**Background**
Film crews who fly cinema cameras need an aircraft that lifts a full camera package and points it independently of the flight path. The product is a heavy-lift camera multirotor with a three-axis stabilised camera gimbal. A small firm builds each one to order for a single operator, who brings his own camera, lens and crew habits. Volume is about 60 a year.

The maker runs a small aircraft workshop for composites, machining, sheet, tube, printing and assembly. Outside suppliers cast, mould, extrude, plate and populate circuit boards.

**Goals**
- Carry a 4.5 kg camera package and hover for 12 minutes.
- Pan without end, roll 45° and tilt 90° each way, at 150°/s.
- In hover with the camera level, keep legs and propellers out of the picture up to 20° above the horizon.
- Stay up with one rotor stopped, or with any one battery lost.
- A stop button on the aircraft and a radio command each cut rotor power without relying on the flight computer.
- The gimbal comes off without tools. Each arm comes off as one piece, and cannot go back in a place where its rotors would turn the wrong way.

**Constraints**
- Take-off mass under 25 kg, the limit of the operating class.
- At most 2.3 m over the propeller tips. A removed arm, without propellers, is at most 500 mm long.
- Stands on a 10° slope with the camera fitted, and the camera can tilt fully there.
- Lands at 0.5 m/s. Flown in dry weather.
- Payloads hang from two 12 mm rails, 155 mm apart.
- Reference camera: 125 mm wide, 160 long, 140 high, with a PL mount, two 3/8-16 threads below and two 1/4-20 above. Lens accessories use 15 mm rods, 60 mm apart and 85 mm under the lens axis.

# The design

**What the mass limit asks of the rotors**

I design to 24.6 kg at take-off, or 241 N. Losing one rotor must not lose control, so four rotors are too few. Eight share the weight at 30 N each.

A flat ring of eight 737 mm propellers needs a centre radius of 737 / (2 sin 22.5°) = 963 mm. That is 2,663 mm over the tips, too wide. A flat six fits at about 2,210 mm, but after a failure its opposite rotor must be throttled too, which leaves four at 60 N each. Four arms with two coaxial rotors each span 1,320 + 737 = 2,057 mm. If one rotor stops, only its partner goes to 60 N, against about 80 N, half of a pod's 160 N peak. The price is the lower propeller's loss in the upper one's wash.

Hover takes about 3 kW, or 375 W a rotor. At an estimated 2,300 rpm (241 rad/s) that is at most 1.6 N m, against 1.9 rated and 4.2 peak. The motors drive directly, with a 10 mm shaft in two 6900 bearings.

**Legs that turn with the camera**

Legs on the airframe would cross the picture as the camera pans, or would have to retract. I put them on the pan frame, so they turn with the camera. With the camera level, the front feet stay about 15 mm behind the front glass.

Landing loads then pass through the pan drive. About 16 kg sits above it and a front foot stands 345 mm out. Touching down on that foot alone gives 156 N × 345 / 37 = 1.45 kN on the pan bearings for each g. The static ratings are near 2.5 kN, or 1.7 g, so I set the limit for such a landing at 1.6 g. The legs are unsprung, and a one-footed landing at 0.5 m/s can pass that limit. They need damped spring feet with at least 0.5² / (1.6 × 9.81) = 16 mm of travel while the rotors still carry the weight, and a new leg length that keeps the lens and its leads off the ground.

The front legs splay 20° and rake forward 11°. The centre of mass is an estimated 510 mm up and the front feet lie 150 mm ahead of it, so the aircraft tips at atan(150 / 510) = 16°.

**Cranked arms**

The lower propeller tips reach 1,028 mm out. Seen from the lens, 198 mm up and 173 mm out, a straight arm would put them 23° above the horizon. That leaves 3° for pitching forward. A crank that climbs 66 mm at 45° raises them to about 26°.

The crank is milled from 7075 in two halves, because its bent wire way cannot be bored. Its thinned walls are 1.4 mm. Just outside the root clamps, peak thrust bends it by 160 N × 503 mm = 80 N m, which gives about 54 MPa. Two clamps 53 mm apart hold it between the decks; the outer one takes 160 × 564 / 53 = 1.7 kN. Dowels key the crank to the clamps, and M4 bolts tie the clamps to both decks.

**An arm that comes off with its wires**

A joint at the hub's face would leave a 545 mm arm. I place it on the crank, so the removed arm is 439 mm. A folding hinge would flex eight wires and wear loose.

An octagonal spigot enters the tube by 50 mm. One red cross screw draws its lower chamfers into the tube's as into a vee, which takes out the play. A nut tightened to 3 N m pulls about 3 kN, 40 mm from the spigot's tip, so the joint opens at 120 N m. Thrust gives 160 × 0.33 = 53 N m, less the arm's own weight. A floating eight-pole plug mates as the arm slides on. A dowel standing out of the spigot enters a notch in the sleeve, mirrored for the two senses of rotation, so a wrong arm stops short.

The tube is a 26 × 34 mm octagon with 1 mm walls in 6063. Beyond the sleeve it sees 58 MPa, and perhaps three times that at the edge of a screw hole, against a yield near 210. Fatigue at that hole is still to be worked out from the thrust cycles of a working life. At 240 arms of 340 mm, a year's need is 82 m, one short extrusion run.

**Three axes, one motor**

All three axes use the same frameless 50 mm torque motor, 0.69 N m rated and 2 N m peak. The camera is balanced by sliding clamps. A 5 mm error with 5.9 kg on the roll axis takes 0.29 N m. Pan has the most inertia: 8.7 kg at an estimated 0.125 m radius of gyration is 0.14 kg m², so 10 rad/s² takes 1.4 N m.

The drives differ in length. Roll carries the cage and yoke, 58 N about 200 mm ahead of its front bearing, so its bearings stand 51 mm apart and see roughly 230 and 285 N. Pan has 37 mm and tilt 31. A nut and a wave spring preload each pair. Padded pins stop roll at 47° and tilt at 92°.

The pan tubes and the yoke are bent 25 × 1 mm tube, with fittings bonded and cross-pinned. The pan tubes' wire holes lie on the neutral axis of their fore-and-aft bending.

**Power that survives a fault**

Four 6-cell, 9 Ah packs form two strings at 44.4 V. They hold 4 × 22.2 × 9 = 799 Wh. Each string has its own fused 250 A switch. At full thrust eight motors draw 400 A, 200 A a string, which is 22 C from packs rated at 25 C; hover needs about 70 A, which one string can give. The stop button and the receiver's kill output trip both switches by wire.

The gimbal draws about 6 A, with peaks of 25. Passing that through the pan axis would need a large slip ring, so the gimbal has two packs of its own. A 2 A capsule in the release plug carries only data and the stop line.

**Wires out of the sweep**

Six phase wires and a light lead run inside each arm. The camera's trunk runs through the left pan tube, the roll shaft, the yoke and the hollow tilt pivot. The link between airframe and gimbal lies in a bow that takes up the isolators' travel.

**Materials and processes for sixty a year**

No moulds or casting dies pay here. Decks, panels and trays are laser-cut sheet, clamps and brackets are milled, and drives and motor parts are turned. Cross holes are made in jigs. The power hub is two laser-cut copper plates under a printed hood.

Carbon plates and straight tubes would be lighter. I keep them in aluminium: the upper deck then carries off the main switches' heat, and one route of laser and anodising serves the structural sheet. I save the weight in the flight packs instead.

Motor cores, propellers, speed controllers, packs, radios, isolators and lens motors are bought.

**Building and servicing**

Controllers, power hub and platform go on the lower deck, then the wired cranks, then the upper deck and the battery cage. Arms are finished on the bench and slide on. The gimbal is a separate unit: a lever frees it, a sprung catch holds it until pulled, and one plug parts its link. Packs slide in from the tail. Propellers go on last.

**Check against the brief**

The model that follows still has the rigid feet, and can't be released until they are replaced. Their spring rate and damping, the leg length and the stance have to be worked out together.

- **Mass under 25 kg:** not shown yet; the sum on the rigid feet passes, but by only 2% and partly on estimates. The pieces add up to 23.3 kg. The wires take an estimated 0.8, half of it in 15 m of phase wire, and a full camera package weighs 0.4 more than the 4.1 kg drawn. That makes 24.5 kg, and leaves 0.5 for what the sprung feet and new legs add, still to be weighed. With 12 Ah flight packs of 1.57 kg the pieces alone would come to nearly 24.9 kg. At the same weight per Ah, 10 Ah packs save 4 × 1.57 × 2 / 12 = 1.0 kg, which still ends just over 25; 9 Ah packs save 1.6.
- **Payload 4.5 kg:** met by the thrust budget at the design mass, 4 × 160 = 640 N at peak against 241.
- **12 minutes:** open; 80% of 799 Wh at 3 kW is 12.8 minutes, but the 3 kW is an estimate, and 3.2 would use up the margin. Hover power has to be measured at full mass before release. To be flown.
- **Span and arm length:** met, 2,057 and 439 mm.
- **Axis travel:** met; pan turns on a slip ring, and the stops lie at 47° and 92°. **150°/s:** to be tested.
- **Clear picture:** met in hover; the propellers stay above about 26° and the feet behind the front glass, where the new legs must keep them. Pitching forward more than 6° uses up the margin.
- **One rotor or one battery lost:** enough thrust and current on paper. A stopped rotor's partner needs up to about 3 N m, above its rated 1.9, so the flight must end soon. How long the motor bears that heat has to be worked out against the time a descent takes. To be tested.
- **Stop functions:** met. The radio command cuts the rotors but not the gimbal; the button cuts both.
- **Gimbal off by hand, arms keyed:** met.
- **10° slope:** met on the rigid feet, 16° by estimate. **Full tilt on the ground:** not certain even on them; by estimate nothing touches over the tilt drive's whole range, but the loose lead loops come close and must be tied up higher. Both are to be checked again on the sprung feet, which give under load and change the height. With roll level, the lens clears by 20 mm and the lead loops by 7, or less once the camera rolls to stay level across a slope. A loop touches at about 24° of roll, more than the slope asks.
- **Landing at 0.5 m/s:** missed on the rigid feet, because a landing on one foot first can pass the pan bearings' 1.6 g limit. As drawn it is to be tested only level; one foot first is the weak case, to be tested once the feet are sprung.
- **Dry weather:** met; motors and drives are unsealed.
- **Rails, camera and rod interfaces:** met, with 12 mm rails 155 mm apart, the camera's PL mount and four threads, and 15 mm rods 60 mm apart and 85 mm under the lens axis.

design.py (build123d, millimetres) builds the pieces and their assembly, and ends with product, the parts list, where each made piece names the folder of its shop programs. Its other words: bodies: what moves as one, the first standing still; joins: how the copies of a body hold; joints: a tree, each at 0 in the pose drawn; stops: copies that meet at the end of a range; couples: gears, screws, belts and cables; cables: drawn only; order: each copy with the way it comes from, and how far; show: about six seconds of the product at work; carries: the load of its use; yearly: how many are made in a year; spec: the ratings, loads, sizes and flows of such a product; drives: what moves each axis; tools: tool points with their payload; balances: it walks, flies, swims or balances. Part 1 of 5:

FILE: design.py
"""Heavy-lift cinema multirotor: four cranked arms, eight coaxial rotors, and a three-axis gimbal that stands on its own legs."""

import math

from build123d import *


# ---- Arms
REACH = 660  # centre to motor axis
ROOT_Z, ARM_Z = 614, 680
RISE = ARM_Z - ROOT_Z  # the crank climbs at 45 degrees
ARM_H, ARM_W, ARM_EDGE, ARM_WALL = 34, 26, 5, 1
ROOT_X, KNEE_X, JOINT_X, TUBE_END = 88, 179, 280, 620
CHANNEL_H, CHANNEL_W, BOSS_D = 26, 20, 6.4  # wire way in the crank
RELIEFS, RELIEF_R = [(22.6, 23.2), (31.2, 14.6)], 4.5  # height and width of the two steps that thin its walls
RELIEF_ROOT, RELIEF_KNEE = (-76, -37), (-22, 83)  # between the clamps, and from the outer clamp up the slope
SHELL_WALL = (ARM_W - RELIEFS[0][1]) / 2
SHELL_SCREWS = [(-57, 0), (20, 20), (50, 50)]
DRAIN_AT, DRAIN_D = 35, 5
TENON_L, SPIGOT_L = 32, 50  # inside of the coupling
TENON_BORE, SPIGOT_BORE, SPIGOT_FLOOR = (16.5, 22, 5.5), (19, 26, 5.5), 5
SPIGOT_PLAY, TUBE_EDGE = 0.3, 4.5  # the flats have this play; the lower chamfers have none, and lie in the tube's as in a vee
SPIGOT_W, SPIGOT_H = ARM_W - 2 * ARM_WALL - SPIGOT_PLAY, ARM_H - 2 * ARM_WALL - SPIGOT_PLAY
DOWEL_X, DOWEL_DROP, DOWEL_PROUD, KEY_NOTCH = 268, 1.5, 2, (3.6, 8)  # the spigot's dowel stands out on one side, as the key of its arm's hand
PEG_X, PEG_D = 600, 4  # keeps the pod on the tube
SLEEVE_X, SLEEVE_L, SLEEVE_H, SLEEVE_W, LOCK_X = 262, 50, 38, 30, 290
LOCK_L, LOCK_THREAD, SHOULDER_D, SHOULDER_L, KNOB_D, KNOB_FLATS, KNOB_H = 46, 14, 10, 6, 18, 16, 9
LOCK_HOLE, GUIDE_D = 5.2, 7  # the lock screw runs in an insulating guide
PLUG_L, PLUG_GAP, PLUG_FLOAT, PLUG_PIN_L, SOCKET_SCREW_X = 14, 0.2, 0.4, 30, 337  # the arm's plug floats so far each way
PHASE_PLUG, PHASE_NOSE, PHASE_PITCH, PHASE_X = (19.5, 8, 14), 6, 5.5, 604  # three-pole plugs of motors and speed controllers
PHASE_Z = ARM_H / 2 - ARM_WALL - PHASE_PLUG[1] / 2
LANE_Y, LANES, COAX_LANE = 5.3, (8.3, 5, -5, -8.3), -9.5  # where the wires lie in an arm
CLAMP_X, CLAMP_T, CLAMP_W, CLAMP_BOLT = (96, 149), 8, 44, 18
CLAMP_NIP, CLAMP_PIN_Y, CLAMP_PIN_L = 0.05, 5, 10  # the halves nip the crank and meet; dowels pass its moment to the decks
FORK_L, FORK_FOOT, STUB_X, STUB_D, STUB_L, COAX_NOSE = 14, 24, 178, 14, 54, 3  # the stubs under the arm roots are the radios' antennas
OUTRIGGER_X, OUTRIGGER_W, OUTRIGGER_T, OUTRIGGER_STEP, OUTRIGGER_DROP = 247, 16, 5, 34, 16
PUCK_REACH, PUCK_BEARING, PUCK_D, PUCK_H = 158, -74, 56, 12
TIGHT = 0.005  # a bearing seat is this much tight on the radius; each ring lies against a shoulder
GAP = 0.3  # each half of a tube clamp stands this far off the split

# ---- Pods, motors and propellers
POD_D, POD_H, POD_WALL, POD_FLOOR = 80, 19, 1.5, 2.5
NECK_L, NECK_W, EAR_W, EAR_H, POD_GAP = 85, 31, 45, 6, 0.1
NECK_SCREWS, NECK_SCREW_Y = (-78, -50), 19
LAMP_W, LAMP_H, LAMP_PLAY, LAMP_X, LAMP_BOARD = 34, 10, 0.6, 28, (33, 14)
MOTOR_D, MOTOR_PCD, PILOT_D, BASE_D = 82, 40, 26, 76
STATOR_D, STATOR_BORE, STACK_Z, STACK_H, SLOTS, POLES = 72, 28, 8, 13, 24, 28  # inside of the motor
RING_BORE, RING_Z, WEB_Z, HUB_Z = 78.6, (5, 24), (24.5, 27), 30
MOTOR_BEARING, MOTOR_BEARING_Z = (10, 22, 6), (-1, 16)  # 6900
SHAFT_Z, SHAFT_FLANGE, JOURNAL_D = (-0.8, 37.5), (14, 1.5), 9.99  # slides in the bearings, 0.03 tight in the cap
VENT_R, VENT_W, VENT_SWEEP = 30, 11, 52
PROP_D, PROP_HUB_D, PROP_HUB_H, PROP_PCD, PROP_CAP_T = 737, 32, 8, 23, 2  # propeller face: 10 mm bore, four M3 on 23 mm
# radius, chord, twist, thickness, leading edge ahead of and above the hub's centre
BLADE = [(8, 24, 0, 6.5, 12, 0), (22, 25, 2, 6.5, 12, 0.4), (42, 30, 10, 6.2, 13, 1.8), (66, 46, 21, 6, 17, 3), (94, 60, 22, 5.5, 21, 3.5), (130, 62, 17, 5, 23, 3.5),
         (180, 56, 12, 4.2, 22, 3.2), (235, 47, 9, 3.4, 19, 3), (290, 37, 8, 2.6, 15, 2.6), (335, 28, 7, 2, 11, 2.2), (358, 19, 6, 1.5, 6, 2), (PROP_D / 2, 8, 6, 1, -1, 1.5)]
PROP_ANGLES = (-66, -8, -40, 8, -68, 22, 67, -2)  # upper and lower of the right, far, left and near arm

# ---- Body: x to the nose, y to the left
HEADING = 45
DECK_Z, DECK_T, PANEL_T = (588.5, 638), 1.5, 1
EDGE_BREAK = 0.3  # chamfer round the outlines and windows of decks, battery tray and lid, on both faces; drawn square
FLOOR_Z, ROOF_Z = DECK_Z[0] + DECK_T, DECK_Z[1] + DECK_T
HUB_H = DECK_Z[1] - FLOOR_Z
HUB_R, HUB_SIDE = 149, 72
DECK_VENT, DECK_VENT_R = 32, 68  # air for the power hub
HUB_POST, HUB_POST_Y, PANEL_SCREW_Z = (8, 10), 62, 11
HUB_POST_X = HUB_R - PANEL_T - HUB_POST[0] / 2
TOGGLE_Y, BUTTON_Y, JACK_Y, SWITCH_Z = -17, 14, 44, 3
ESC, ESC_AT, ESC_SCREW, ESC_SOCKET_X = (70, 32, 16), (103, 19), 29, 14
BUS_D, BUS_BORE, BUS_T, BUS_PCD, BUS_FOOT, BUS_GAP, BUS_EAR = 80, 30, 1, 44, 4.5, 10, 47  # power hub
BUS_Z = (FLOOR_Z + BUS_FOOT, FLOOR_Z + BUS_FOOT + BUS_T + BUS_GAP)
BULLET_R, BULLET_L, BULLET_D, BULLET_ANGLES = 28, 12, 5, (31, 14)
FEED_AT, FEED_D, FEED_L, FEED_PIN, EAR_WIDE, SOLDER_HOLE = (-33, 12), 8, 9, 3, 10, 1.5  # sockets of the pack leads
PLUS_TAP, MINUS_TAP = (29, -22), (25, -25)  # where a regulator's leads are soldered
HOOD_PLAY, HOOD_WALL, HOOD_TOP, HOOD_SLOT = 0.5, 1.2, 1, 5.4
PLATFORM_H, PLATFORM_R, PLATFORM_W, PLATFORM_POST = 24, 98, 36, 50
PLATFORM_Z = FLOOR_Z + PLATFORM_H + DECK_T
PILOT_BOX, DAMPER, DAMPER_AT = (54, 40, 16), (8, 4), (19, 12)
REGULATOR, REGULATOR_X, REGULATOR_HOLES, REGULATOR_LIFT = (42, 36), 76, (17, 13), 6
OUTLET_PEG, OUTLET_PEG_D = (-16.3, 5), 3  # snap peg of the regulator's 5 V socket, Micro-Fit 3.0
MAIN_SWITCH, MAIN_SWITCH_AT, MAIN_SWITCH_SCREW, TERMINAL_DROP = (40, 34, 17), (-88, 18), 14, 4.5  # one for each string, under the upper deck
RADIO, RADIO_Y = (32, 18, 12), (-66, -87)
SOCKET_X, SOCKET_Y, SOCKET, SOCKET_SCREW, POLE_Y = -130, (63, 21, -21, -63), (14, 27, 15), 17, 6.5  # battery plugs with 8 mm contacts
LEAD_HOLE, WIRE_HOLE = 14, 10  # holes for grommets
LINK_X, LINK_THREAD, LINK_L, LINK_FLANGE = 61, 9, 12, 1.2  # socket of the gimbal's link
STATUS_X, STATUS = -125, (20, 20, 22)
TRAY, TRAY_LIFT, CAGE_H, CAGE_POST, STANDOFF_D = (214, 272), 16, 64, (101, 130), 7
TRAY_Z = ROOF_Z + TRAY_LIFT
TRAY_POSTS = [(0, 115), (0, -115), (95, 62), (95, -62), (-95, 62), (-95, -62)]
PACK, PACK_PITCH, PAD, PAD_X = (190, 62, 57), 62, (18, 244, 3), 62
PACK_Y = [(1.5 - k) * PACK_PITCH for k in range(4)]
PACK_STOP_Y, PACK_STOP_H, PACK_LEAD = (74, 50), 12, (-86, 17)  # a stop ahead of each pack
PACK_Z = TRAY_Z + DECK_T + PAD[2]
STRAP_X, STRAP_W, STRAP_T, STRAP_SLOT = (-36, 74), 22, 1.2, 3.5
PACKS_W = 3 * PACK_PITCH + PACK[1]

# ---- Rails, isolator and quick release
RAIL_Z, RAIL_Y, RAIL_D, RAIL_L = 564, 77.5, 12, 300  # payload rails: 12 mm at 155 mm
HANGER_X, CARRIER_X, CARRIER_DROP, RAIL_CLAMP_T, FOOT_SCREW, RAIL_PINCH = 97, 68, 9, 10, 14.5, 11.5
ISOLATOR_H, ISOLATOR_PLATE = 22, (75, 98, 4)  # half length, half width, thickness
ISOLATOR_Z = RAIL_Z - CARRIER_DROP - ISOLATOR_H
RELEASE_W, RELEASE_H, RELEASE_SQUARE, TOAD_D, TOAD_H, TOAD_FLANGE = 42, 25, 32, 26, 20, 8  # four M3 on a 32 mm square
COLLAR_H, COLLAR_Y, COLLAR_SLIT, LEVER_Y, LEVER_Z, LEVER_L = 13.5, 24.5, 1.5, 18, 7, 32  # the socket's slit collar and its lever
CATCH_D, CATCH_IN, TOAD_CONE, KEY_Y, KEY_L = 4, 3, (3.3, 5), -17.5, 12  # safety catch, the cone that pushes it aside, and key
SLIT = 3

# ---- Gimbal: x to the right, y to the rear
PAN, TILT = -11, 5
TUBE_D, TUBE_WALL, LEG_WALL = 25, 1, 1.5  # 25 mm gimbal tube; the legs and their cross tube have the thicker wall
FRAME_Z, TWIN_X, TWIN_BEND, CROSS_Y = 421, 43, 100, -70
AXIS_Y, AXIS_Z = -32, 190  # the tilt axis lies ahead of the pan axis, to balance the roll drive
DRIVE_D, DRIVE_PCD, BELL_Z, RIM_Z = 60, 55, -5, -8.5  # the bell's face and the housing's rim, from the flange
PAN_L, ROLL_L, TILT_L = DRIVE_L = 58, 72, 52  # the greater the overhang, the further apart the bearings: 37, 51 and 31
FIN_START, FIN_PITCH, FIN_GROOVE = 12, 7, (5, 3)
DRIVE_BORE, CORE_Z, WALL_Z = 50, (20, 38), (9, 17)  # inside of the drives
FRONT_BEARING, REAR_BEARING, PIVOT_BEARING = (20, 32, 7), (17, 30, 7), (12, 21, 5)  # 6804, 6903, 6801
CLIP_ROOM = 19  # round the pivot's DIN 471 12 x 1 circlip, for its lugs while it is spread
FLANGE_D, FLANGE_PCD, FLANGE_PILOT, FLANGE_T, HOLLOW_D, ROTOR_BORE = 44, 34, 20, 4.5, 9, 19
DRIVER_D, DRIVER_BORE, DRIVER_SCREW, DRIVER_Z, LEAD_R = 49, 24, 19, 7.5, 20
ENCODER, ENCODER_Z, NUT_Z, NUT_H, DRIVE_PLUG_R = (12, 23, 4.5), 0.5, 5.6, 2.5, 15
WAVE_SPRING, WAVE_FREE, WAVES = (17.2, 21.2, 0.8), 1.3, 3  # bore, outside and strip; the nut closes it to 0.9
RING_FLOAT = 0.6  # between the rear bearing's sliding ring and the shaft's shoulder
ROLL_STOP, TILT_STOP, STOP_R, STOP_PAD, STOP_LUG = 47, 92, 27, (6, 4), (5, 3)  # end stops, 2 degrees past the controller's limits
SADDLE, SADDLE_SCREW, SADDLE_CAP_T, CONTROLLER_SCREW = (128, 30, 17), 23.5, 15.5, 11
CAP_HOLES, CAP_FLOOR = (0, 12.5), 3  # wire holes in a saddle cap
CAP_NOTCH = (4, 17, 7)  # from x to x, and deep: the way out over the controller
YOKE_X, YOKE_Y, YOKE_END, YOKE_BEND, YOKE_SOCKET = 143, 185, 51, 50, 26  # from the tilt axis
YOKE_SHIFT = -5  # the yoke is slid this far in its clamp, to balance the tilt drive about the roll axis
YOKE_KEY, YOKE_SLIDE, FRAME_PIN = (4, 40), 10, (4, 28)  # a key lets the yoke slide but not turn; a cross pin clocks each bonded fitting
YOKE_CLAMP, TILT_CLAMP = (TUBE_D, 48, 48, 20, 19, 19, 4), (16, 58, 36, 11, 23, 14, 3)  # tube, length, width, height, screw x, y and size
CAP_WALL, PILOT_DEPTH = 2.5, 1.8
TRUNK_BUSH_L = TILT_CLAMP[3] - PILOT_DEPTH + TILT_CLAMP[0] / 2 + CAP_WALL
ROLL_Y = AXIS_Y + YOKE_Y + YOKE_CLAMP[3] + ROLL_L
TWIN_Y = ROLL_Y + SADDLE[2]
TWIN_IN, TWIN_OUT = 75, 250  # wire holes in the pan tubes' inboard flanks, on the neutral axis of their bending
FITTING_W, TEE_L, TEE_STOP = 29, 42, 14.5
LEG_X, LEG_D, LEG_L, REAR_LEG_L, SPLAY = 157, 15, 429, 128, 20
RAKE = 11  # it then tips as late forward as over its rear quarters, at 16 degrees
KNUCKLE_D, KNUCKLE_X, KNUCKLE_STOP, LEG_SEAT, STUD_D, STUD_L = 29, (-35, 13), -13, 10, 14, 15
KNUCKLE_BOLTS, SPOT_FACE = (-29, -19), (7, 0.5)
LEG_SOCKET_D, LEG_SOCKET_L, LEG_GRIP, LEG_SCREW_AT, FOOT_H = 23, 27, 24, 7.5, 6.3
BRIDGE_H, BRIDGE_GRIP, BRIDGE_PIN_Z = 18, 15, 12
BRIDGE_Z = LEG_D / 2 + FOOT_H + REAR_LEG_L - BRIDGE_GRIP
GIMBAL_PACK, PACK_NOSE_UP, PACK_SCREW_Y, PACK_SCREW_Z, PACK_SPACER = (39, 120, 50), 14, 9, 9.5, 7
PACK_TRAY, PACK_TRAY_T, PACK_TRAY_WALLS, PACK_TRAY_FLOOR = (44, 119), 1, (14, 29), -11
PACK_LIP, PACK_NOTCH, PACK_STRAP_Y, PACK_ACCESS, TRAY_PAD = (28, 15), (24, 12), 32, 6.5, (30, 100, 1.5)  # end lips, the straps' notches, the screws' way in and the pad
CONTROLLER, CONTROLLER_SINK = (36, 80, 14), 4  # its screws' heads lie sunk, clear of the cage's uprights
GIMBAL_SWITCH, GIMBAL_SWITCH_Y, SWITCH_FEED, CONTROLLER_FEED = (32, 20, 12), -22, (8, 2), 6  # beside the controller; where its top socket and the controller's supply socket lie
GIMBAL_SWITCH_X = -(CONTROLLER[0] + GIMBAL_SWITCH[1]) / 2
UPRIGHT_X, UPRIGHT_D, UPRIGHT_Z = 108, 16, (-92, 156)
TILT_FLANGE_X = UPRIGHT_X + TILT_CLAMP[3]
BRACKET_T, PIVOT_IN = 4, YOKE_X - FITTING_W / 2
BOOT_R, BOOT_HOLE, BOOT_L = 17.5, 12, 5  # room for the tilt driver's plug
TRUNK_HOLE, TRUNK_OUT = 7, 6  # the camera's trunk lies this far outboard in the yoke's end, and turns into the tilt axis
LINER, LINER_Y = (8, WIRE_HOLE, 5), 14  # lines the wire holes of the yoke's clamp and of the pivot housing
BAR_H, BAR_W, BAR_Z, BAR_PINCH, BOX_SCREWS = 12, 18, (-84, 103), 12.5, (50, 84)
BAR_BOSS, BAR_GUSSET = 6, 16
CAMERA, CAMERA_Y, LENS_Z, MOUNT_L = (125, 160, 140), -25, 8, 20
CAMERA_Z = LENS_Z - CAMERA[2] / 2
DOVETAIL, DOVETAIL_Y, DOVETAIL_BEVEL, JAW_X, CAMERA_SCREWS = (56, 150, 10), -45, 8, 34.5, (30, 70)
PLATE_WINDOWS = [(-7, 48), (50, 17), (91, 18)]
SAFETY_PIN = (15, 28)  # behind the bar, it stops a slack plate from sliding out forward
TOP_RAIL, TOP_SCREWS, RISER_D, CAMERA_SLIDE = (20, 116, 12), (30, 75), 20, 20
ROD_D, ROD_X, ROD_DROP, ROD_L, ROD_BLOCK_T, ROD_BLOCK_SCREW = 15, 30, 85, 75, 12, 11  # 15 mm LWS rods: 60 apart, 85 under the lens axis
LENS_L, LENS_D, BARREL_D, THROAT_D = 120, 100, 92, 54  # PL mount
IRIS_Z, FOCUS_Z = (19, 33), (50, 78)
MODULE, RING_TEETH, PINION_TEETH, MESH_ANGLE, LENS_MOTOR_LEAN = 0.8, 130, 50, 38, 7
MESH = MODULE * (RING_TEETH + PINION_TEETH) / 2
LENS_MOTOR, PINION_W = (26, 34, 104), 6
TRANSMITTER, TRANSMITTER_AT, TRANSMITTER_SCREW = (22, 100, 60), (50, 36), 38
CONVERTER, CONVERTER_AT, CONVERTER_SCREW = (42, 76, 22), (35, 70), 28
BUMPER_D, BUMPER_H = 22, 18
LENS_BOX, LENS_BOX_PLUGS, SENSOR_BOX = (56, 60, 18), (-21, -8, 17), (44, 24, 9)

PITCH = {2.5: 0.45, 3: 0.5, 4: 0.7, 5: 0.8, 6: 1}
CLEAR = {2.5: 2.9, 3: 3.4, 4: 4.5, 5: 5.5}
X, Y, Z = Vector(1, 0, 0), Vector(0, 1, 0), Vector(0, 0, 1)
BOTH = (1, -1)
ON_FLOOR = (Align.CENTER, Align.CENTER, Align.MIN)
HOLES, PROFILE = [], []  # the hole table and the turned profile of the piece last built


# ================================================================ Features

def polar(radius, angle):
    return radius * math.cos(math.radians(angle)), radius * math.sin(math.radians(angle))


def circle_of(diameter, count=4, start=45):
    return [polar(diameter / 2, start + 360 * k / count) for k in range(count)]


def corners_of(x, y):
    return [(x, y), (-x, y), (-x, -y), (x, -y)]


def level(spots, z):
    return [(x, y, z) for x, y in spots]


def quartered(spots):
    """The same spots in all four quarters."""
    return [p for x, y in spots for p in ((x, y), (-y, x), (-x, -y), (y, -x))]


def on_arms(spots):
    """Spots given along and across an arm, for all four arms, as the body sees them."""
    return quartered([((x - y) * math.sqrt(0.5), (x + y) * math.sqrt(0.5)) for x, y in spots])


def blend(before, corner, after, radius):
    """Start, middle and end of the arc that rounds a corner."""
    a, b = (before - corner).normalized(), (after - corner).normalized()
    half = math.radians(a.get_angle(b)) / 2
    reach = radius / math.tan(half)
    return corner + a * reach, corner + (a + b).normalized() * (radius / math.sin(half) - radius), corner + b * reach


def rounded(corners):
    """A face from corners (x, y) or (x, y, radius)."""
    points = [Vector(c[0], c[1]) for c in corners]
    turns = [blend(points[k - 1], points[k], points[(k + 1) % len(points)], c[2]) if len(c) > 2 and c[2] else (points[k],) for k, c in enumerate(corners)]
    edges = []
    for turn, following in zip(turns, turns[1:] + turns[:1]):
        if len(turn) == 3:
            edges.append(Edge.make_three_point_arc(*turn))
        if (following[0] - turn[-1]).length > 1e-6:
            edges.append(Edge.make_line(turn[-1], following[0]))
    return Face(Wire(edges))


def octagon(width, height, edge, radius=0):
    w, h = width / 2, height / 2
    half = [(w, edge - h), (w, h - edge), (w - edge, h), (edge - w, h)]
    return [(s * x, s * y, radius) for s in BOTH for x, y in half]


def mirrored(half):
    """An outline from its right half, listed upward."""
    return half + [(-c[0], *c[1:]) for c in reversed(half)]


def turned(profile):
    """Revolves a half section (radius, z) about Z."""
    PROFILE[:] = profile
    with BuildSketch(Plane.XZ) as half:
        Polygon(*profile, align=None)
    revolve(half.sketch, Axis.Z)


def bush(bore, outside, length, edge=0.3):
    """Half section of a plain bush or, without a bore, of a rod."""
    r, big = bore / 2, outside / 2
    return [(r, 0), (big - edge, 0), (big, edge), (big, length - edge), (big - edge, length), (r, length)]


def hole(piece, spots, way, steps, **row):
    """Cuts holes of the half section steps (radius, depth) and enters them in the hole table."""
    tool = Solid.revolve(Face(Wire.make_polygon([(r, 0, z) for r, z in [(0, 0), *steps]])), 360, Axis.Z)
    HOLES.append(dict(row, spots=[tuple(s) for s in spots], way=tuple(way), before=piece.part))
    add([Plane(Vector(s), z_dir=way).location * tool for s in spots], mode=Mode.SUBTRACT)


def drill(piece, spots, way, d, depth, sink=0, blind=False):
    mouth = [(sink / 2, 0), (d / 2, (sink - d) / 2)] if sink else [(d / 2, 0)]
    hole(piece, spots, way, [*mouth, (d / 2, depth), (0, depth + 0.3 * d * blind)], kind="drill", d=d, depth=depth, sink=sink, blind=blind)


def tap(piece, spots, way, size, depth, blind=True):
    core, deep = size - PITCH[size], depth + 2 * PITCH[size]
    end = [(core / 2, depth), (core / 2, deep), (0, deep + 0.3 * core)] if blind else [(0, depth)]
    hole(piece, spots, way, [(size / 2, 0), (size / 2, depth), *end], kind="tap", d=size, depth=depth, blind=blind)


def ream(piece, spots, way, d, depth):
    hole(piece, spots, way, [(d / 2, 0), (d / 2, depth), (0, depth)], kind="ream", d=d, depth=depth, blind=False)


def counterbore(piece, spots, way, d, depth):
    hole(piece, spots, way, [(d / 2, 0), (d / 2, depth), (0, depth)], kind="counterbore", d=d, depth=depth, blind=True)


def bore(piece, spots, way, d, depth, blind=True, lead=0.5):
    mouth = [(d / 2 + lead, 0), (d / 2, lead)] if lead else [(d / 2, 0)]
    hole(piece, spots, way, [*mouth, (d / 2, depth), (0, depth)], kind="bore", d=d, depth=depth, blind=blind, lead=lead)


def round_holes(spots, d):
    with Locations(*spots):
        Circle(d / 2, mode=Mode.SUBTRACT)


def vent_slots(radius, width, sweep, angles):
    for angle in angles:
        SlotArc(Edge.make_three_point_arc(*(polar(radius, angle + k * sweep / 2) for k in (-1, 0, 1))), width)


def case(size, radius, edge=0.8):
    """The case of a bought unit, standing on z = 0."""
    with BuildSketch() as plan:
        RectangleRounded(size[0], size[1], radius)
    box = extrude(plan.sketch, size[2], mode=Mode.PRIVATE)
    add(box.chamfer(edge, None, box.edges().group_by(Axis.Z)[-1]))


def recess(spots, size):
    with Locations(*spots):
        Box(*size, mode=Mode.SUBTRACT)


def tube(d, wall, length):
    with BuildPart() as piece:
        with BuildSketch():
            Circle(d / 2)
            Circle(d / 2 - wall, mode=Mode.SUBTRACT)
        extrude(amount=length)
    return piece.part


def standoff(length):
    """Round standoff, tapped M3 from both ends."""
    with BuildPart() as piece:
        turned(bush(0, STANDOFF_D, length))
        if length <= TRAY_LIFT:
            tap(piece, [(0, 0, length)], -Z, 3, length, blind=False)
        else:
            tap(piece, [(0, 0, length)], -Z, 3, 8)
            tap(piece, [(0, 0, 0)], Z, 3, 8)
    return piece.part


def spacer(bore_d, outside, length, edge=0.3):
    with BuildPart() as piece:
        turned(bush(bore_d, outside, length, edge))
    return piece.part


# ================================================================ Arms

def crank_edge(offset, past=0):
    """Corners of a line that follows the crank at an offset, from the root outward."""
    shift = offset * math.tan(math.radians(22.5))
    inner, outer = (8, 12) if abs(offset) > CHANNEL_H / 2 else (12, 8)
    low, high = (inner, outer) if offset > 0 else (outer, inner)
    return [(ROOT_X - KNEE_X - past, offset), (-shift, offset, low), (RISE - shift, RISE + offset, high), (JOINT_X - KNEE_X + past, RISE + offset)]


def relief_plan(height):
    """The pockets that thin a crank's walls, clear of its clamps and of the spigot's tenon."""
    h, (start, climb) = height / 2, RELIEF_KNEE
    edges = [[(start, s * h, RELIEF_R), crank_edge(s * h)[1], ((climb - s * h) * math.sqrt(0.5), (climb + s * h) * math.sqrt(0.5), RELIEF_R)] for s in (-1, 1)]
    add(rounded(edges[0] + edges[1][::-1]))
    with Locations((sum(RELIEF_ROOT) / 2, 0)):
        RectangleRounded(RELIEF_ROOT[1] - RELIEF_ROOT[0], height, RELIEF_R)


def crank_shell(side):
    """Half of a hollow crank, split upright; the origin is its lower knee. Side 1 takes the screw heads, side -1 their threads."""
    out, half = Z * side, ARM_W / 2
    with BuildPart() as piece:
        with BuildSketch():
            add(rounded(crank_edge(-ARM_H / 2) + crank_edge(ARM_H / 2)[::-1]))
        extrude(amount=half * side)
        face = piece.faces().sort_by(Axis.Z)[-1 if side > 0 else 0]
        chamfer([e for e in face.edges() if e.bounding_box().size.X > 0.1], ARM_EDGE)
        with BuildSketch():
            add(rounded(crank_edge(-CHANNEL_H / 2, 1) + crank_edge(CHANNEL_H / 2, 1)[::-1]))
            round_holes(SHELL_SCREWS, BOSS_D)
        extrude(amount=CHANNEL_W / 2 * side, mode=Mode.SUBTRACT)
        for height, width in RELIEFS:
            with BuildSketch():
                relief_plan(height)
                round_holes(SHELL_SCREWS, BOSS_D)
            extrude(amount=width / 2 * side, mode=Mode.SUBTRACT)
        recess([(STUB_X - KNEE_X, -ARM_H / 2, 0)], (COAX_NOSE + 0.2, ARM_H / 4, COAX_NOSE + 0.2))  # the antenna's lead enters here
        ream(piece, [(DOWEL_X - KNEE_X, RISE - DOWEL_DROP, half * side)], -out, 3, half - CHANNEL_W / 2)
        ream(piece, [(x - KNEE_X, -side * ARM_H / 2, side * CLAMP_PIN_Y) for x in CLAMP_X], Y * side, 3, (ARM_H - CHANNEL_H) / 2)
        if side > 0:
            drill(piece, level(SHELL_SCREWS, half), -Z, CLEAR[3], half, sink=6.8)
            drill(piece, [(*DRAIN, half)], -Z, DRAIN_D, SHELL_WALL)
        else:
            tap(piece, level(SHELL_SCREWS, 0), -Z, 3, 8.5)
    return piece.part


DRAIN = (DRAIN_AT - LANES[3] * math.sqrt(0.5), DRAIN_AT + LANES[3] * math.sqrt(0.5))  # drain and wire hole


def make_crank_shell():
    return crank_shell(1)


def make_crank_back_shell():
    return crank_shell(-1)


def make_spigot():
    """Tenon for the crank below z = 0, octagonal spigot for the arm tube above. The lock screw draws its lower chamfers into the tube's"""
    w, h, vee = SPIGOT_W / 2, SPIGOT_H / 2, TUBE_EDGE - SPIGOT_PLAY
    with BuildPart() as piece:
        with BuildSketch():
            add(rounded(mirrored([(w - vee, -h, 1.5), (w, vee - h, 1.5), (w, h - TUBE_EDGE, 1.5), (w - TUBE_EDGE, h, 1.5)])))
        extrude(amount=SPIGOT_L)
        chamfer(piece.edges().group_by(Axis.Z)[-1], 0.8)
        with BuildSketch():
            RectangleRounded(CHANNEL_W - 0.1, CHANNEL_H - 0.1, 1.5)
        extrude(amount=-TENON_L)
        with BuildSketch():
            RectangleRounded(*TENON_BORE)
        extrude(amount=SPIGOT_L, both=True, mode=Mode.SUBTRACT)
        chamfer(piece.faces().sort_by(Axis.Z)[0].inner_wires()[0].edges(), 0.8)  # the wires enter here
        with BuildSketch(Plane.XY.offset(SPIGOT_FLOOR)):
            RectangleRounded(*SPIGOT_BORE)
        extrude(amount=SPIGOT_L, mode=Mode.SUBTRACT)
        ream(piece, [(CHANNEL_W / 2, -DOWEL_DROP, DOWEL_X - JOINT_X)], -X, 3, CHANNEL_W)
        ream(piece, [(0, h, LOCK_X - JOINT_X)], -Y, GUIDE_D, SPIGOT_H)
        for s in BOTH:
            ream(piece, [(0, s * h, SPIGOT_L - PLUG_L / 2)], -Y * s, 3, h / 2)
    return piece.part


GUIDE_L = SPIGOT_H - 0.4


def make_screw_guide():
    """Pressed across the spigot, it keeps the wires off the lock screw"""
    return spacer(LOCK_HOLE, GUIDE_D + 0.06, GUIDE_L)


ARM_OUTSIDE = octagon(ARM_W, ARM_H, ARM_EDGE, 2)
ARM_INSIDE = octagon(ARM_W - 2 * ARM_WALL, ARM_H - 2 * ARM_WALL, TUBE_EDGE, 1)


def arm_seat(play=0):
    """Milled seat for the arm's section; its corners stand clear of the chamfers."""
    return rounded(octagon(ARM_W + max(play, 0.1), ARM_H + play, 3.6, 3.2))


def lock_holes(piece, height, z):
    """The lock screw's shoulder passes the top wall freely; its nut bears under the bottom one."""
    drill(piece, [(0, height / 2, z)], -Y, SHOULDER_D + 0.5, height / 4)
    drill(piece, [(0, -height / 2, z)], Y, CLEAR[5], height / 4)


def make_arm_tube():
    with BuildPart() as piece:
        with BuildSketch():
            add(rounded(ARM_OUTSIDE))
            add(rounded(ARM_INSIDE), mode=Mode.SUBTRACT)
        extrude(amount=TUBE_END - JOINT_X)
        lock_holes(piece, ARM_H, LOCK_X - JOINT_X)
        drill(piece, [(0, ARM_H / 2, SOCKET_SCREW_X - JOINT_X)], -Y, CLEAR[3], ARM_H / 4)
        drill(piece, [(0, ARM_H / 2, PEG_X - JOINT_X)], -Y, PEG_D + 0.3, ARM_H)
    return piece.part


def sleeve(hand):
    """The notch in its mouth takes the key of a crank whose rotors turn as this arm's do; any other arm, or this one upside down, stops short."""
    with BuildPart() as piece:
        with BuildSketch():
            add(rounded(octagon(SLEEVE_W, SLEEVE_H, 5.2, 3)))
            add(arm_seat(0.3), mode=Mode.SUBTRACT)
        extrude(amount=SLEEVE_L)
        ends = piece.edges().group_by(Axis.Z)
        chamfer(ends[0] + ends[-1], 0.6)
        recess([(-hand * SLEEVE_W / 2, -DOWEL_DROP, 0)], (SLEEVE_W / 2, KEY_NOTCH[0], 2 * KEY_NOTCH[1]))
        lock_holes(piece, SLEEVE_H, LOCK_X - SLEEVE_X)
    return piece.part


def make_sleeve():
    return sleeve(1)


def make_mirrored_sleeve():
    return sleeve(-1)


def make_lock_screw():
    """Its shoulder (z = 0) bears on the spigot. 3 N m on the nut give 3 kN, 40 mm from the spigot's tip: 120 N m before the vee opens, against 48 at peak thrust."""
    r, top = KNOB_D / 2, SHOULDER_L + KNOB_H
    with BuildPart() as piece:
        turned([(0, -LOCK_L), (1.9, -LOCK_L), (2.5, 0.6 - LOCK_L), (2.5, 0), (SHOULDER_D / 2, 0), (SHOULDER_D / 2, SHOULDER_L), (r, SHOULDER_L), (r, top - 2.5), (r - 2.5, top), (0, top)])
        with BuildSketch(Plane.XY.offset(SHOULDER_L)):
            Circle(KNOB_D)
            RegularPolygon(KNOB_FLATS / 2, 6, major_radius=False, mode=Mode.SUBTRACT)
        extrude(amount=KNOB_H, mode=Mode.SUBTRACT)
    return piece.part


def make_root_clamp():
    """Half of a clamp between the decks; the arm runs along Z."""
    with BuildPart() as piece:
        with BuildSketch():
            add(rounded(mirrored([(CLAMP_W / 2, CLAMP_NIP), (CLAMP_W / 2, HUB_H / 2, 1)])))
            add(arm_seat(), mode=Mode.SUBTRACT)
        extrude(amount=CLAMP_T / 2, both=True)
        drill(piece, [(s * CLAMP_BOLT, HUB_H / 2, 0) for s in BOTH], -Y, CLEAR[4], HUB_H / 2)
        ream(piece, [(CLAMP_PIN_Y, HUB_H / 2, 0)], -Y, 3, (HUB_H - ARM_H) / 2)
    return piece.part


def make_fork():
    """Straddles a crank, and carries a stub antenna or the satellite antenna's outrigger."""
    cheek = ARM_W / 2 + 3
    with BuildPart() as piece:
        with BuildSketch():
            add(rounded(mirrored([(8, -FORK_FOOT, 2), (cheek, 8 - FORK_FOOT, 3), (cheek, ARM_H / 2 + 1, 1)])))
            add(arm_seat(), mode=Mode.SUBTRACT)
            with Locations((0, ARM_H / 2)):
                Rectangle(ARM_W + 0.1, ARM_H, mode=Mode.SUBTRACT)
        extrude(amount=FORK_L / 2, both=True)
        tap(piece, [(0, -FORK_FOOT, 0)], Y, 5, FORK_FOOT - ARM_H / 2, blind=False)
    return piece.part


STUB_STUD, COAX_D, COAX_IN = 6.5, 1.8, 3


def make_stub_antenna():
    """Its lead leaves through the hollow stud, whose nose lines the crank's wall."""
    r, nose = STUB_D / 2, FORK_FOOT - RELIEFS[1][0] / 2
    with BuildPart() as piece:
        turned([(0, -STUB_L), (r - 0.8, -STUB_L), (r, 0.8 - STUB_L), (r, -0.4), (r - 0.4, 0), (1.9, 0), (1.9, 1.6), (2.5, 1.6), (2.5, STUB_STUD - 0.6), (1.9, STUB_STUD),
                (COAX_NOSE / 2, STUB_STUD), (COAX_NOSE / 2, nose), (COAX_D / 2, nose), (COAX_D / 2, nose - COAX_IN), (0, nose - COAX_IN)])
    return piece.part


def make_outrigger():
    """Steps down and out along X, to hold the antenna beside the propeller's disc; the origin lies midway between screw and antenna."""
    end, r = PUCK_REACH / 2, OUTRIGGER_W / 2
    root, knee = Vector(-end, 0), OUTRIGGER_STEP - end
    with BuildPart() as piece:
        with BuildSketch() as plan:
            SlotCenterToCenter(PUCK_REACH, OUTRIGGER_W)
            SlotCenterPoint(root + polar(-7, -PUCK_BEARING), root, OUTRIGGER_W)
            with Locations((end, 0)):
                Circle(2 * r)
            fillet([v for v in plan.vertices() if abs(abs(v.Y) - r) < 0.01 and abs(v.X + end) > 1], 5.5)
        extrude(amount=OUTRIGGER_T)
        extrude(plan.sketch, -OUTRIGGER_DROP)
        recess([(knee + PUCK_REACH, 0, OUTRIGGER_T), (knee - r - PUCK_REACH, 0, -OUTRIGGER_DROP)], (2 * PUCK_REACH, PUCK_D, 2 * OUTRIGGER_DROP))
        with BuildSketch():  # a lip behind the fork keeps it from turning
            add(plan.sketch)
            with Locations(Pos(root) * Rot(0, 0, -PUCK_BEARING) * Pos(-FORK_L / 2 - 0.1, 0)):
                Rectangle(PUCK_D, PUCK_D, align=(Align.MAX, Align.CENTER), mode=Mode.INTERSECT)
        extrude(amount=-2)
        drill(piece, [(-end, 0, OUTRIGGER_T)], -Z, CLEAR[5], OUTRIGGER_T)
    return piece.part


def make_antenna():
    r = PUCK_D / 2
    with BuildPart() as piece:
        turned([(0, 0), (r - 5, 0), (r, 3), (r, PUCK_H - 5), (r - 3, PUCK_H - 2), (r - 12, PUCK_H), (0, PUCK_H)])
    return piece.part


CONTACTS = [(s * LANE_Y, y, d) for s in BOTH for y, d in ((7.5, 3), (2.5, 3), (-2.5, 3), (-7.5, 1.5))]  # six phases above the two thin contacts of the light


def make_arm_plug():
    """Floats on a cross pin in the spigot's tip, so that its contacts follow the socket and carry no load."""
    with BuildPart() as piece:
        with BuildSketch():
            RectangleRounded(SPIGOT_BORE[0] - 2 * PLUG_FLOAT, SPIGOT_BORE[1] - 2 * PLUG_FLOAT, SPIGOT_BORE[2] - PLUG_FLOAT)
        extrude(amount=-PLUG_L)
        for x, y, d in CONTACTS:
            with Locations((x, y, 0)):
                Cylinder(d / 2, 7.2, align=ON_FLOOR)
            with Locations((x, y, 7.2)):
                Cone(d / 2, d / 2 - 0.6, 0.8, align=ON_FLOOR)
        drill(piece, [(0, SPIGOT_H / 2, -PLUG_L / 2)], -Y, 3 + 2 * PLUG_FLOAT, SPIGOT_H)
    return piece.part


ARM_SOCKET_X, ARM_SOCKET_H = JOINT_X + SPIGOT_L + PLUG_GAP, ARM_H - 2 * ARM_WALL - 0.1


def make_arm_socket():
    with BuildPart() as piece:
        with BuildSketch():
            add(rounded(octagon(ARM_W - 2 * ARM_WALL - 0.2, ARM_SOCKET_H, TUBE_EDGE + 0.2)))
        extrude(amount=PLUG_L)
        for x, y, d in CONTACTS:
            with Locations((x, y, 0)):
                Cylinder(d / 2 + 0.02, 9, align=ON_FLOOR, mode=Mode.SUBTRACT)
        tap(piece, [(0, ARM_SOCKET_H / 2, SOCKET_SCREW_X - ARM_SOCKET_X)], -Y, 3, 6)
    return piece.part


def phase_section(wall=0):
    """Two bevelled corners key a three-pole plug."""
    w, h, bevel = PHASE_PLUG[0] / 2 - wall, PHASE_PLUG[1] / 2 - wall, 2.8 - wall / 2
    return rounded(mirrored([(w, -h), (w, h - bevel), (w - bevel, h)]))


def make_phase_plug():
    with BuildPart() as piece:
        extrude(phase_section(), PHASE_PLUG[2], dir=Z)
        extrude(phase_section(0.98), PHASE_NOSE, dir=-Z)
    return piece.part


def make_phase_socket():
    with BuildPart() as piece:
        extrude(phase_section(), PHASE_PLUG[2], dir=-Z)
        extrude(phase_section(1), PHASE_NOSE + 0.5, dir=-Z, mode=Mode.SUBTRACT)
    return piece.part


# ================================================================ Pods, motors and propellers

def make_pod_half():
    """Two of these, back to back, clamp the arm's end; each carries a motor on its face (four M4 on 40 mm)."""
    r, stop = POD_D / 2, TUBE_END - REACH
    with BuildPart() as piece:
        for width, height in ((EAR_W, EAR_H), (NECK_W, POD_H)):
            with BuildSketch(Plane.XY.offset(POD_GAP)) as plan:
                Circle(r)
                add(rounded([(0, width / 2), (-NECK_L, width / 2, 3), (-NECK_L, -width / 2, 3), (0, -width / 2)]))
                fillet([v for v in plan.vertices() if -r < v.X < -r / 2], 5.5)
            extrude(amount=height - POD_GAP)
        with BuildSketch():
            Circle(r - POD_WALL)
            with Locations((-r, 0)):
                Rectangle(r / 2, ARM_W + 0.1)
        extrude(amount=POD_H - POD_FLOOR, mode=Mode.SUBTRACT)
        with BuildSketch():  # seat of the tube; its corners are relieved for the cutter
            with Locations((stop - r, 0)):
                Rectangle(2 * r, ARM_W + 0.1)
            with Locations(*[(stop, s * (ARM_W / 2 - 3.15)) for s in BOTH]):
                Circle(3.2)
        extrude(amount=ARM_H / 2, mode=Mode.SUBTRACT)
        with Locations((PEG_X - REACH, 0, ARM_H / 2)):
            Cylinder(PEG_D / 2, 2 * ARM_WALL)
        recess([(r, 0, 0)], (r / 2, LAMP_W, LAMP_H + LAMP_PLAY))
        with BuildSketch(Plane.XY.offset(POD_H)):
            vent_slots(VENT_R, VENT_W, VENT_SWEEP, (0, 90, 180, 270))
        extrude(amount=-POD_FLOOR - 1, mode=Mode.SUBTRACT)
        bore(piece, [(0, 0, POD_H)], -Z, PILOT_D, POD_FLOOR, blind=False, lead=0.3)
        drill(piece, level(circle_of(MOTOR_PCD), POD_H), -Z, CLEAR[4], POD_FLOOR)
        drill(piece, [(x, NECK_SCREW_Y, POD_GAP) for x in NECK_SCREWS], Z, CLEAR[3], EAR_H - POD_GAP)
        tap(piece, [(x, -NECK_SCREW_Y, POD_GAP) for x in NECK_SCREWS], Z, 3, EAR_H - POD_GAP, blind=False)
    return piece.part


def make_lamp_lens():
    """Window of the position light; the board closes its back (z = 0)."""
    r = POD_D / 2
    with BuildPart() as piece:
        Box(LAMP_W - 0.6, LAMP_BOARD[1], 5.5, align=ON_FLOOR)
        with BuildSketch(Plane.XZ):
            with Locations((0, -LAMP_X)):
                Circle(r)
            Rectangle(LAMP_W - 0.6, r, align=(Align.CENTER, Align.MIN), mode=Mode.INTERSECT)
        extrude(amount=LAMP_H / 2, both=True)
        recess([(0, 0, 0)], (LAMP_W - 4, LAMP_BOARD[1] - 3.5, 7))
    return piece.part


BOARD_T = 1.6


def make_lamp_board():
    with BuildPart() as piece:
        Box(*LAMP_BOARD, BOARD_T, align=ON_FLOOR)
    return piece.part


def make_motor_base():
    seat, (low, high), width = MOTOR_BEARING[1] / 2 - TIGHT, MOTOR_BEARING_Z, MOTOR_BEARING[2]
    top, post, pilot, rim = high + width, STATOR_BORE / 2 - 0.02, PILOT_D / 2 - 0.02, BASE_D / 2
    with BuildPart() as piece:
        turned([(seat + 0.3, low), (pilot - 0.3, low), (pilot, low + 0.3), (pilot, 0), (rim - 0.4, 0), (rim, 0.4), (rim, 2), (rim - 0.5, 2.5), (23.5, 2.5), (23.5, 6), (16, 6), (16, STACK_Z),
                (post, STACK_Z), (post, top - 0.6), (post - 0.6, top), (seat + 0.3, top), (seat, top - 0.3), (seat, high), (9.5, high), (9.5, low + width), (seat, low + width), (seat, low + 0.3)])
        with BuildSketch():
            vent_slots(VENT_R, VENT_W, VENT_SWEEP, (0, 90, 180, 270))
        extrude(amount=4, mode=Mode.SUBTRACT)
        tap(piece, level(circle_of(MOTOR_PCD), 0), Z, 4, 6, blind=False)
    return piece.part


def make_motor_stator():
    with BuildPart() as piece:
        with BuildSketch(Plane.XY.offset(STACK_Z)):
            Circle(24.5)
            with PolarLocations(STATOR_D / 2 - 1, SLOTS):
                Rectangle(1.6, 7.4)
            with PolarLocations(29.5, SLOTS):
                Rectangle(11, 2.8)
            Circle(STATOR_BORE / 2, mode=Mode.SUBTRACT)
            round_holes(circle_of(38, 6), 6)
        extrude(amount=STACK_H)
        with Locations((0, 0, STACK_Z + STACK_H / 2)), PolarLocations(29.3, SLOTS):
            Box(9, 6, STACK_H + 4.4)
    return piece.part


def make_magnet_ring():
    with BuildPart() as piece:
        turned([(RING_BORE / 2, RING_Z[0]), (MOTOR_D / 2 - 0.4, RING_Z[0]), (MOTOR_D / 2, RING_Z[0] + 0.4), (MOTOR_D / 2, RING_Z[1]), (RING_BORE / 2, RING_Z[1])])
        with Locations((0, 0, STACK_Z + STACK_H / 2)), PolarLocations(STATOR_D / 2 + 2, POLES):
            Box(3.2, 6.4, STACK_H)
    return piece.part


def make_motor_cap():
    r, spigot, foot, grip = MOTOR_D / 2, RING_BORE / 2 - 0.04, MOTOR_BEARING_Z[1] + MOTOR_BEARING[2], JOURNAL_D / 2 - 0.015
    sunk, hub = SHAFT_FLANGE[0] / 2 + 0.2, PROP_HUB_D / 2
    with BuildPart() as piece:
        turned([(grip, foot), (spigot - 0.4, foot), (spigot, foot + 0.4), (spigot, RING_Z[1]), (r, RING_Z[1]), (r, WEB_Z[1] - 1.5), (r - 1.5, WEB_Z[1]), (hub, WEB_Z[1]), (hub, HUB_Z - 0.4), (hub - 0.4, HUB_Z),
                (sunk, HUB_Z), (sunk, HUB_Z - SHAFT_FLANGE[1]), (grip + 0.4, HUB_Z - SHAFT_FLANGE[1]), (grip, HUB_Z - SHAFT_FLANGE[1] - 0.4)])
        with BuildSketch(Plane.XY.offset(foot)):
            Circle(37.5)
            Circle(6.7, mode=Mode.SUBTRACT)
        extrude(amount=WEB_Z[0] - foot, mode=Mode.SUBTRACT)
        with BuildSketch(Plane.XY.offset(foot)):
            vent_slots(28, 14, 20, range(0, 360, 60))
        extrude(amount=HUB_Z - foot, mode=Mode.SUBTRACT)
        tap(piece, level(circle_of(PROP_PCD), HUB_Z), -Z, 3, HUB_Z - WEB_Z[0], blind=False)
    return piece.part


def make_motor_shaft():
    """Its flange holds the cap down; its top centres the propeller."""
    r, (low, top), flange = JOURNAL_D / 2, SHAFT_Z, SHAFT_FLANGE[0] / 2
    with BuildPart() as piece:
        turned([(0, low), (r - 0.5, low), (r, low + 0.5), (r, HUB_Z - SHAFT_FLANGE[1]), (flange, HUB_Z - SHAFT_FLANGE[1]), (flange, HUB_Z - 0.2), (r - 0.02, HUB_Z - 0.2), (r - 0.02, top - 0.6), (r - 0.6, top), (0, top)])
        tap(piece, [(0, 0, low)], Z, 4, 9)
        drill(piece, [(0, 0, top)], -Z, 6, 21, blind=True)
    return piece.part


def make_bearing_spacer():
    return spacer(10.1, 13, MOTOR_BEARING_Z[1] - MOTOR_BEARING_Z[0] - MOTOR_BEARING[2])


WASHER_T = 2


def make_shaft_washer():
    return spacer(4.3, 13.4, WASHER_T)


def aerofoil(radius, chord, twist, thick, ahead, above, hand):
    back, up = Vector(0, *polar(-1, twist)), Vector(0, *polar(1, twist + 90))
    points = []
    for side, shares in ((1, (1, 0.75, 0.5, 0.28, 0.12, 0.03, 0)), (-1, (0.03, 0.12, 0.28, 0.5, 0.75, 1))):
        for s in shares:
            half = thick * 1.25 * math.sqrt(s) * (1 - s) + 0.15 * s
            camber = 0.13 * chord * s * (1 - s) * min(twist / 6, 1)
            p = Vector(radius, ahead, above) + back * (s * chord) + up * (camber + side * half)
            points.append(Vector(p.X, hand * p.Y, p.Z))
    return Wire([Edge.make_spline(points, parameters=list(range(len(points)))), Edge.make_line(points[-1], points[0])])


def propeller(hand):
    """Two blades, 29 x 9.5 inch; hand 1 turns anticlockwise from above."""
    blade = Solid.make_loft([aerofoil(*row, hand) for row in BLADE])
    with BuildPart() as piece:
        Cylinder(PROP_HUB_D / 2, PROP_HUB_H)
        with PolarLocations(0, 2):
            add(blade)
        Cylinder(MOTOR_BEARING[0] / 2, PROP_HUB_H, mode=Mode.SUBTRACT)
        with Locations(*circle_of(PROP_PCD)):
            Cylinder(1.6, PROP_HUB_H, mode=Mode.SUBTRACT)
    return piece.part


def make_propeller_cap():
    with BuildPart() as piece:
        with BuildSketch():
            Circle(PROP_HUB_D / 2)
            round_holes(circle_of(PROP_PCD), CLEAR[3])
        extrude(amount=PROP_CAP_T)
    return piece.part


# ================================================================ Body

CLAMP_BOLTS = on_arms([(x, s * CLAMP_BOLT) for x in CLAMP_X for s in BOTH])
HUB_POSTS = quartered([(HUB_POST_X, s * HUB_POST_Y) for s in BOTH])
ESC_SCREWS = quartered([(ESC_AT[0] + a * ESC_SCREW, s * ESC_AT[1]) for s in BOTH for a in BOTH])
PLATFORM_POSTS = quartered([(PLATFORM_POST, 0)])
HANGER_SCREWS = [(x, y + s * FOOT_SCREW) for x, y in corners_of(HANGER_X, RAIL_Y) for s in BOTH]
ISOLATOR_SCREWS = [(x, y + s * FOOT_SCREW) for x, y in corners_of(CARRIER_X, RAIL_Y) for s in BOTH]
SOCKET_SCREWS = [(SOCKET_X, y + s * SOCKET_SCREW) for y in SOCKET_Y for s in BOTH]
REGULATOR_SCREWS = [(REGULATOR_X + x, y) for x, y in corners_of(*REGULATOR_HOLES)]

REGULATOR_SCREWS += [(-y, x) for x, y in REGULATOR_SCREWS]
MAIN_SWITCH_SCREWS = [(MAIN_SWITCH_AT[0] + a * MAIN_SWITCH_SCREW, s * MAIN_SWITCH_AT[1]) for s in BOTH for a in BOTH]
PLUS_FEEDS, MINUS_FEEDS = [(FEED_AT[0], s * FEED_AT[1]) for s in BOTH], [polar(BUS_EAR, 180 - 45 * s) for s in BOTH]
PACK_STOPS = [((PACK[0] + STANDOFF_D) / 2, s * y) for y in PACK_STOP_Y for s in BOTH]


def deck_plan():
    add(rounded(octagon(2 * HUB_R, 2 * HUB_R, HUB_R - HUB_SIDE, 6)))
    round_holes(CLAMP_BOLTS, CLEAR[4])
    round_holes(HUB_POSTS, CLEAR[3])


def make_lower_deck():
    with BuildPart() as piece:
        with BuildSketch():
            deck_plan()
            round_holes(ESC_SCREWS + PLATFORM_POSTS + HANGER_SCREWS + circle_of(BUS_PCD), CLEAR[3])
            round_holes([(LINK_X, 0)], LINK_THREAD + 0.3)
            round_holes([(STATUS_X, 0)], 5)
            round_holes([(0, 0), *circle_of(2 * DECK_VENT_R)], DECK_VENT)
            for turn in range(0, 360, 90):  # cooling windows under and beside the speed controllers
                with Locations(Rot(0, 0, turn)):
                    for s in BOTH:
                        with Locations((ESC_AT[0], s * ESC_AT[1])):
                            RectangleRounded(44, 26, 6, mode=Mode.SUBTRACT)
                        add(rounded([(88, s * 40, 4), (136, s * 40, 4), (136, s * 86, 4)][::s]), mode=Mode.SUBTRACT)
        extrude(amount=DECK_T)
    return piece.part


def make_upper_deck():
    with BuildPart() as piece:
        with BuildSketch():
            deck_plan()
            round_holes(TRAY_POSTS + SOCKET_SCREWS + MAIN_SWITCH_SCREWS, CLEAR[3])
            Circle(66, mode=Mode.SUBTRACT)  # service openings
            with Locations((108, 0)):
                RectangleRounded(36, 66, 10, mode=Mode.SUBTRACT)
            with Locations(*corners_of(28, 110)):
                RectangleRounded(36, 52, 10, mode=Mode.SUBTRACT)
            with Locations(*[(SOCKET_X, y) for y in SOCKET_Y]):
                Rectangle(SOCKET[0] + 0.4, SOCKET[1] - 1.6, mode=Mode.SUBTRACT)
        extrude(amount=DECK_T)
    return piece.part


def make_hub_post():
    with BuildPart() as piece:
        Box(*HUB_POST, HUB_H)
        tap(piece, [(0, 0, HUB_H / 2)], -Z, 3, 8)
        tap(piece, [(0, 0, -HUB_H / 2)], Z, 3, 8)
        tap(piece, [(HUB_POST[0] / 2, 0, s * PANEL_SCREW_Z) for s in BOTH], -X, 3, HUB_POST[0], blind=False)
    return piece.part


def panel(openings):
    with BuildPart() as piece:
        with BuildSketch():
            RectangleRounded(2 * HUB_SIDE - 4, HUB_H - 0.8, 2)
            round_holes(corners_of(HUB_POST_Y, PANEL_SCREW_Z), CLEAR[3])
            for y, d in openings:
                round_holes([(-y, SWITCH_Z)], d)
        extrude(amount=PANEL_T)
    return piece.part


def make_side_panel():
    return panel([])


def make_switch_panel():
    return panel([(y, 6.3) for y in (TOGGLE_Y, BUTTON_Y, JACK_Y)])


def bus_plan(feeds, tap_at):
    """Feed sockets and the regulators' leads are soldered into their holes before the plate is fitted."""
    Circle(BUS_D / 2)
    round_holes(circle_of(BUS_PCD), CLEAR[3])
    round_holes([(0, 0)], BUS_BORE)
    round_holes(feeds, FEED_PIN + 0.1)
    round_holes(quartered([tap_at])[:2], SOLDER_HOLE)


def make_minus_plate():
    """Lower copper plate of the power hub; the pack leads plug into its ears"""
    with BuildPart() as piece:
        with BuildSketch():
            for x, y in MINUS_FEEDS:
                SlotCenterPoint((0.85 * x, 0.85 * y), (x, y), EAR_WIDE)
            bus_plan(MINUS_FEEDS, MINUS_TAP)
        extrude(amount=BUS_T)
    return piece.part


def make_plus_plate():
    with BuildPart() as piece:
        with BuildSketch():
            bus_plan(PLUS_FEEDS, PLUS_TAP)
        extrude(amount=BUS_T)
    return piece.part


def make_feed_socket():
    with BuildPart() as piece:
        turned([(0, -BUS_T), (FEED_PIN / 2, -BUS_T), (FEED_PIN / 2, 0), (FEED_D / 2, 0), (FEED_D / 2, FEED_L), (3, FEED_L), (3, 1), (0, 1)])
    return piece.part


def make_hub_hood():
    """Insulates the power hub from above and all round; it lies on the plus plate (z = 0), and is slotted for the leads"""
    room, skirt = BUS_D / 2 + HOOD_PLAY, BUS_Z[1] + BUS_T - FLOOR_Z - HOOD_PLAY
    slots = [(s * angle, HOOD_SLOT, high) for s in BOTH for angle, high in zip(BULLET_ANGLES, (BUS_FOOT + BUS_T + BULLET_D, BUS_FOOT + BUS_T + BUS_GAP))]
    with BuildPart() as piece:
        turned([(0, 0), (room, 0), (room, -skirt), (room + HOOD_WALL, -skirt), (room + HOOD_WALL, HOOD_TOP - 0.5), (room + HOOD_WALL - 0.5, HOOD_TOP), (0, HOOD_TOP)])
        for angle, wide, high in slots + [(45, EAR_WIDE + 2 * HOOD_PLAY, BUS_FOOT + BUS_T + 3)]:
            with Locations((0, 0, -skirt)), PolarLocations(room, 4, angle):
                Box(4 * HOOD_WALL, wide, high, align=ON_FLOOR, mode=Mode.SUBTRACT)
        drill(piece, level(circle_of(BUS_PCD) + quartered([PLUS_TAP])[:2], HOOD_TOP), -Z, CLEAR[3], HOOD_TOP)
        drill(piece, level(PLUS_FEEDS, HOOD_TOP), -Z, FEED_D + 2 * HOOD_PLAY, HOOD_TOP)
    return piece.part


def make_bus_foot():
    return spacer(3.2, 8, BUS_FOOT)


def make_bus_spacer():
    return spacer(3.2, 8, BUS_GAP)


def make_platform_post():
    return standoff(PLATFORM_H)


def make_tray_post():
    return standoff(TRAY_LIFT)


def make_pack_stop():
    return standoff(PACK_STOP_H)


def make_cage_post():
    return standoff(CAGE_H)
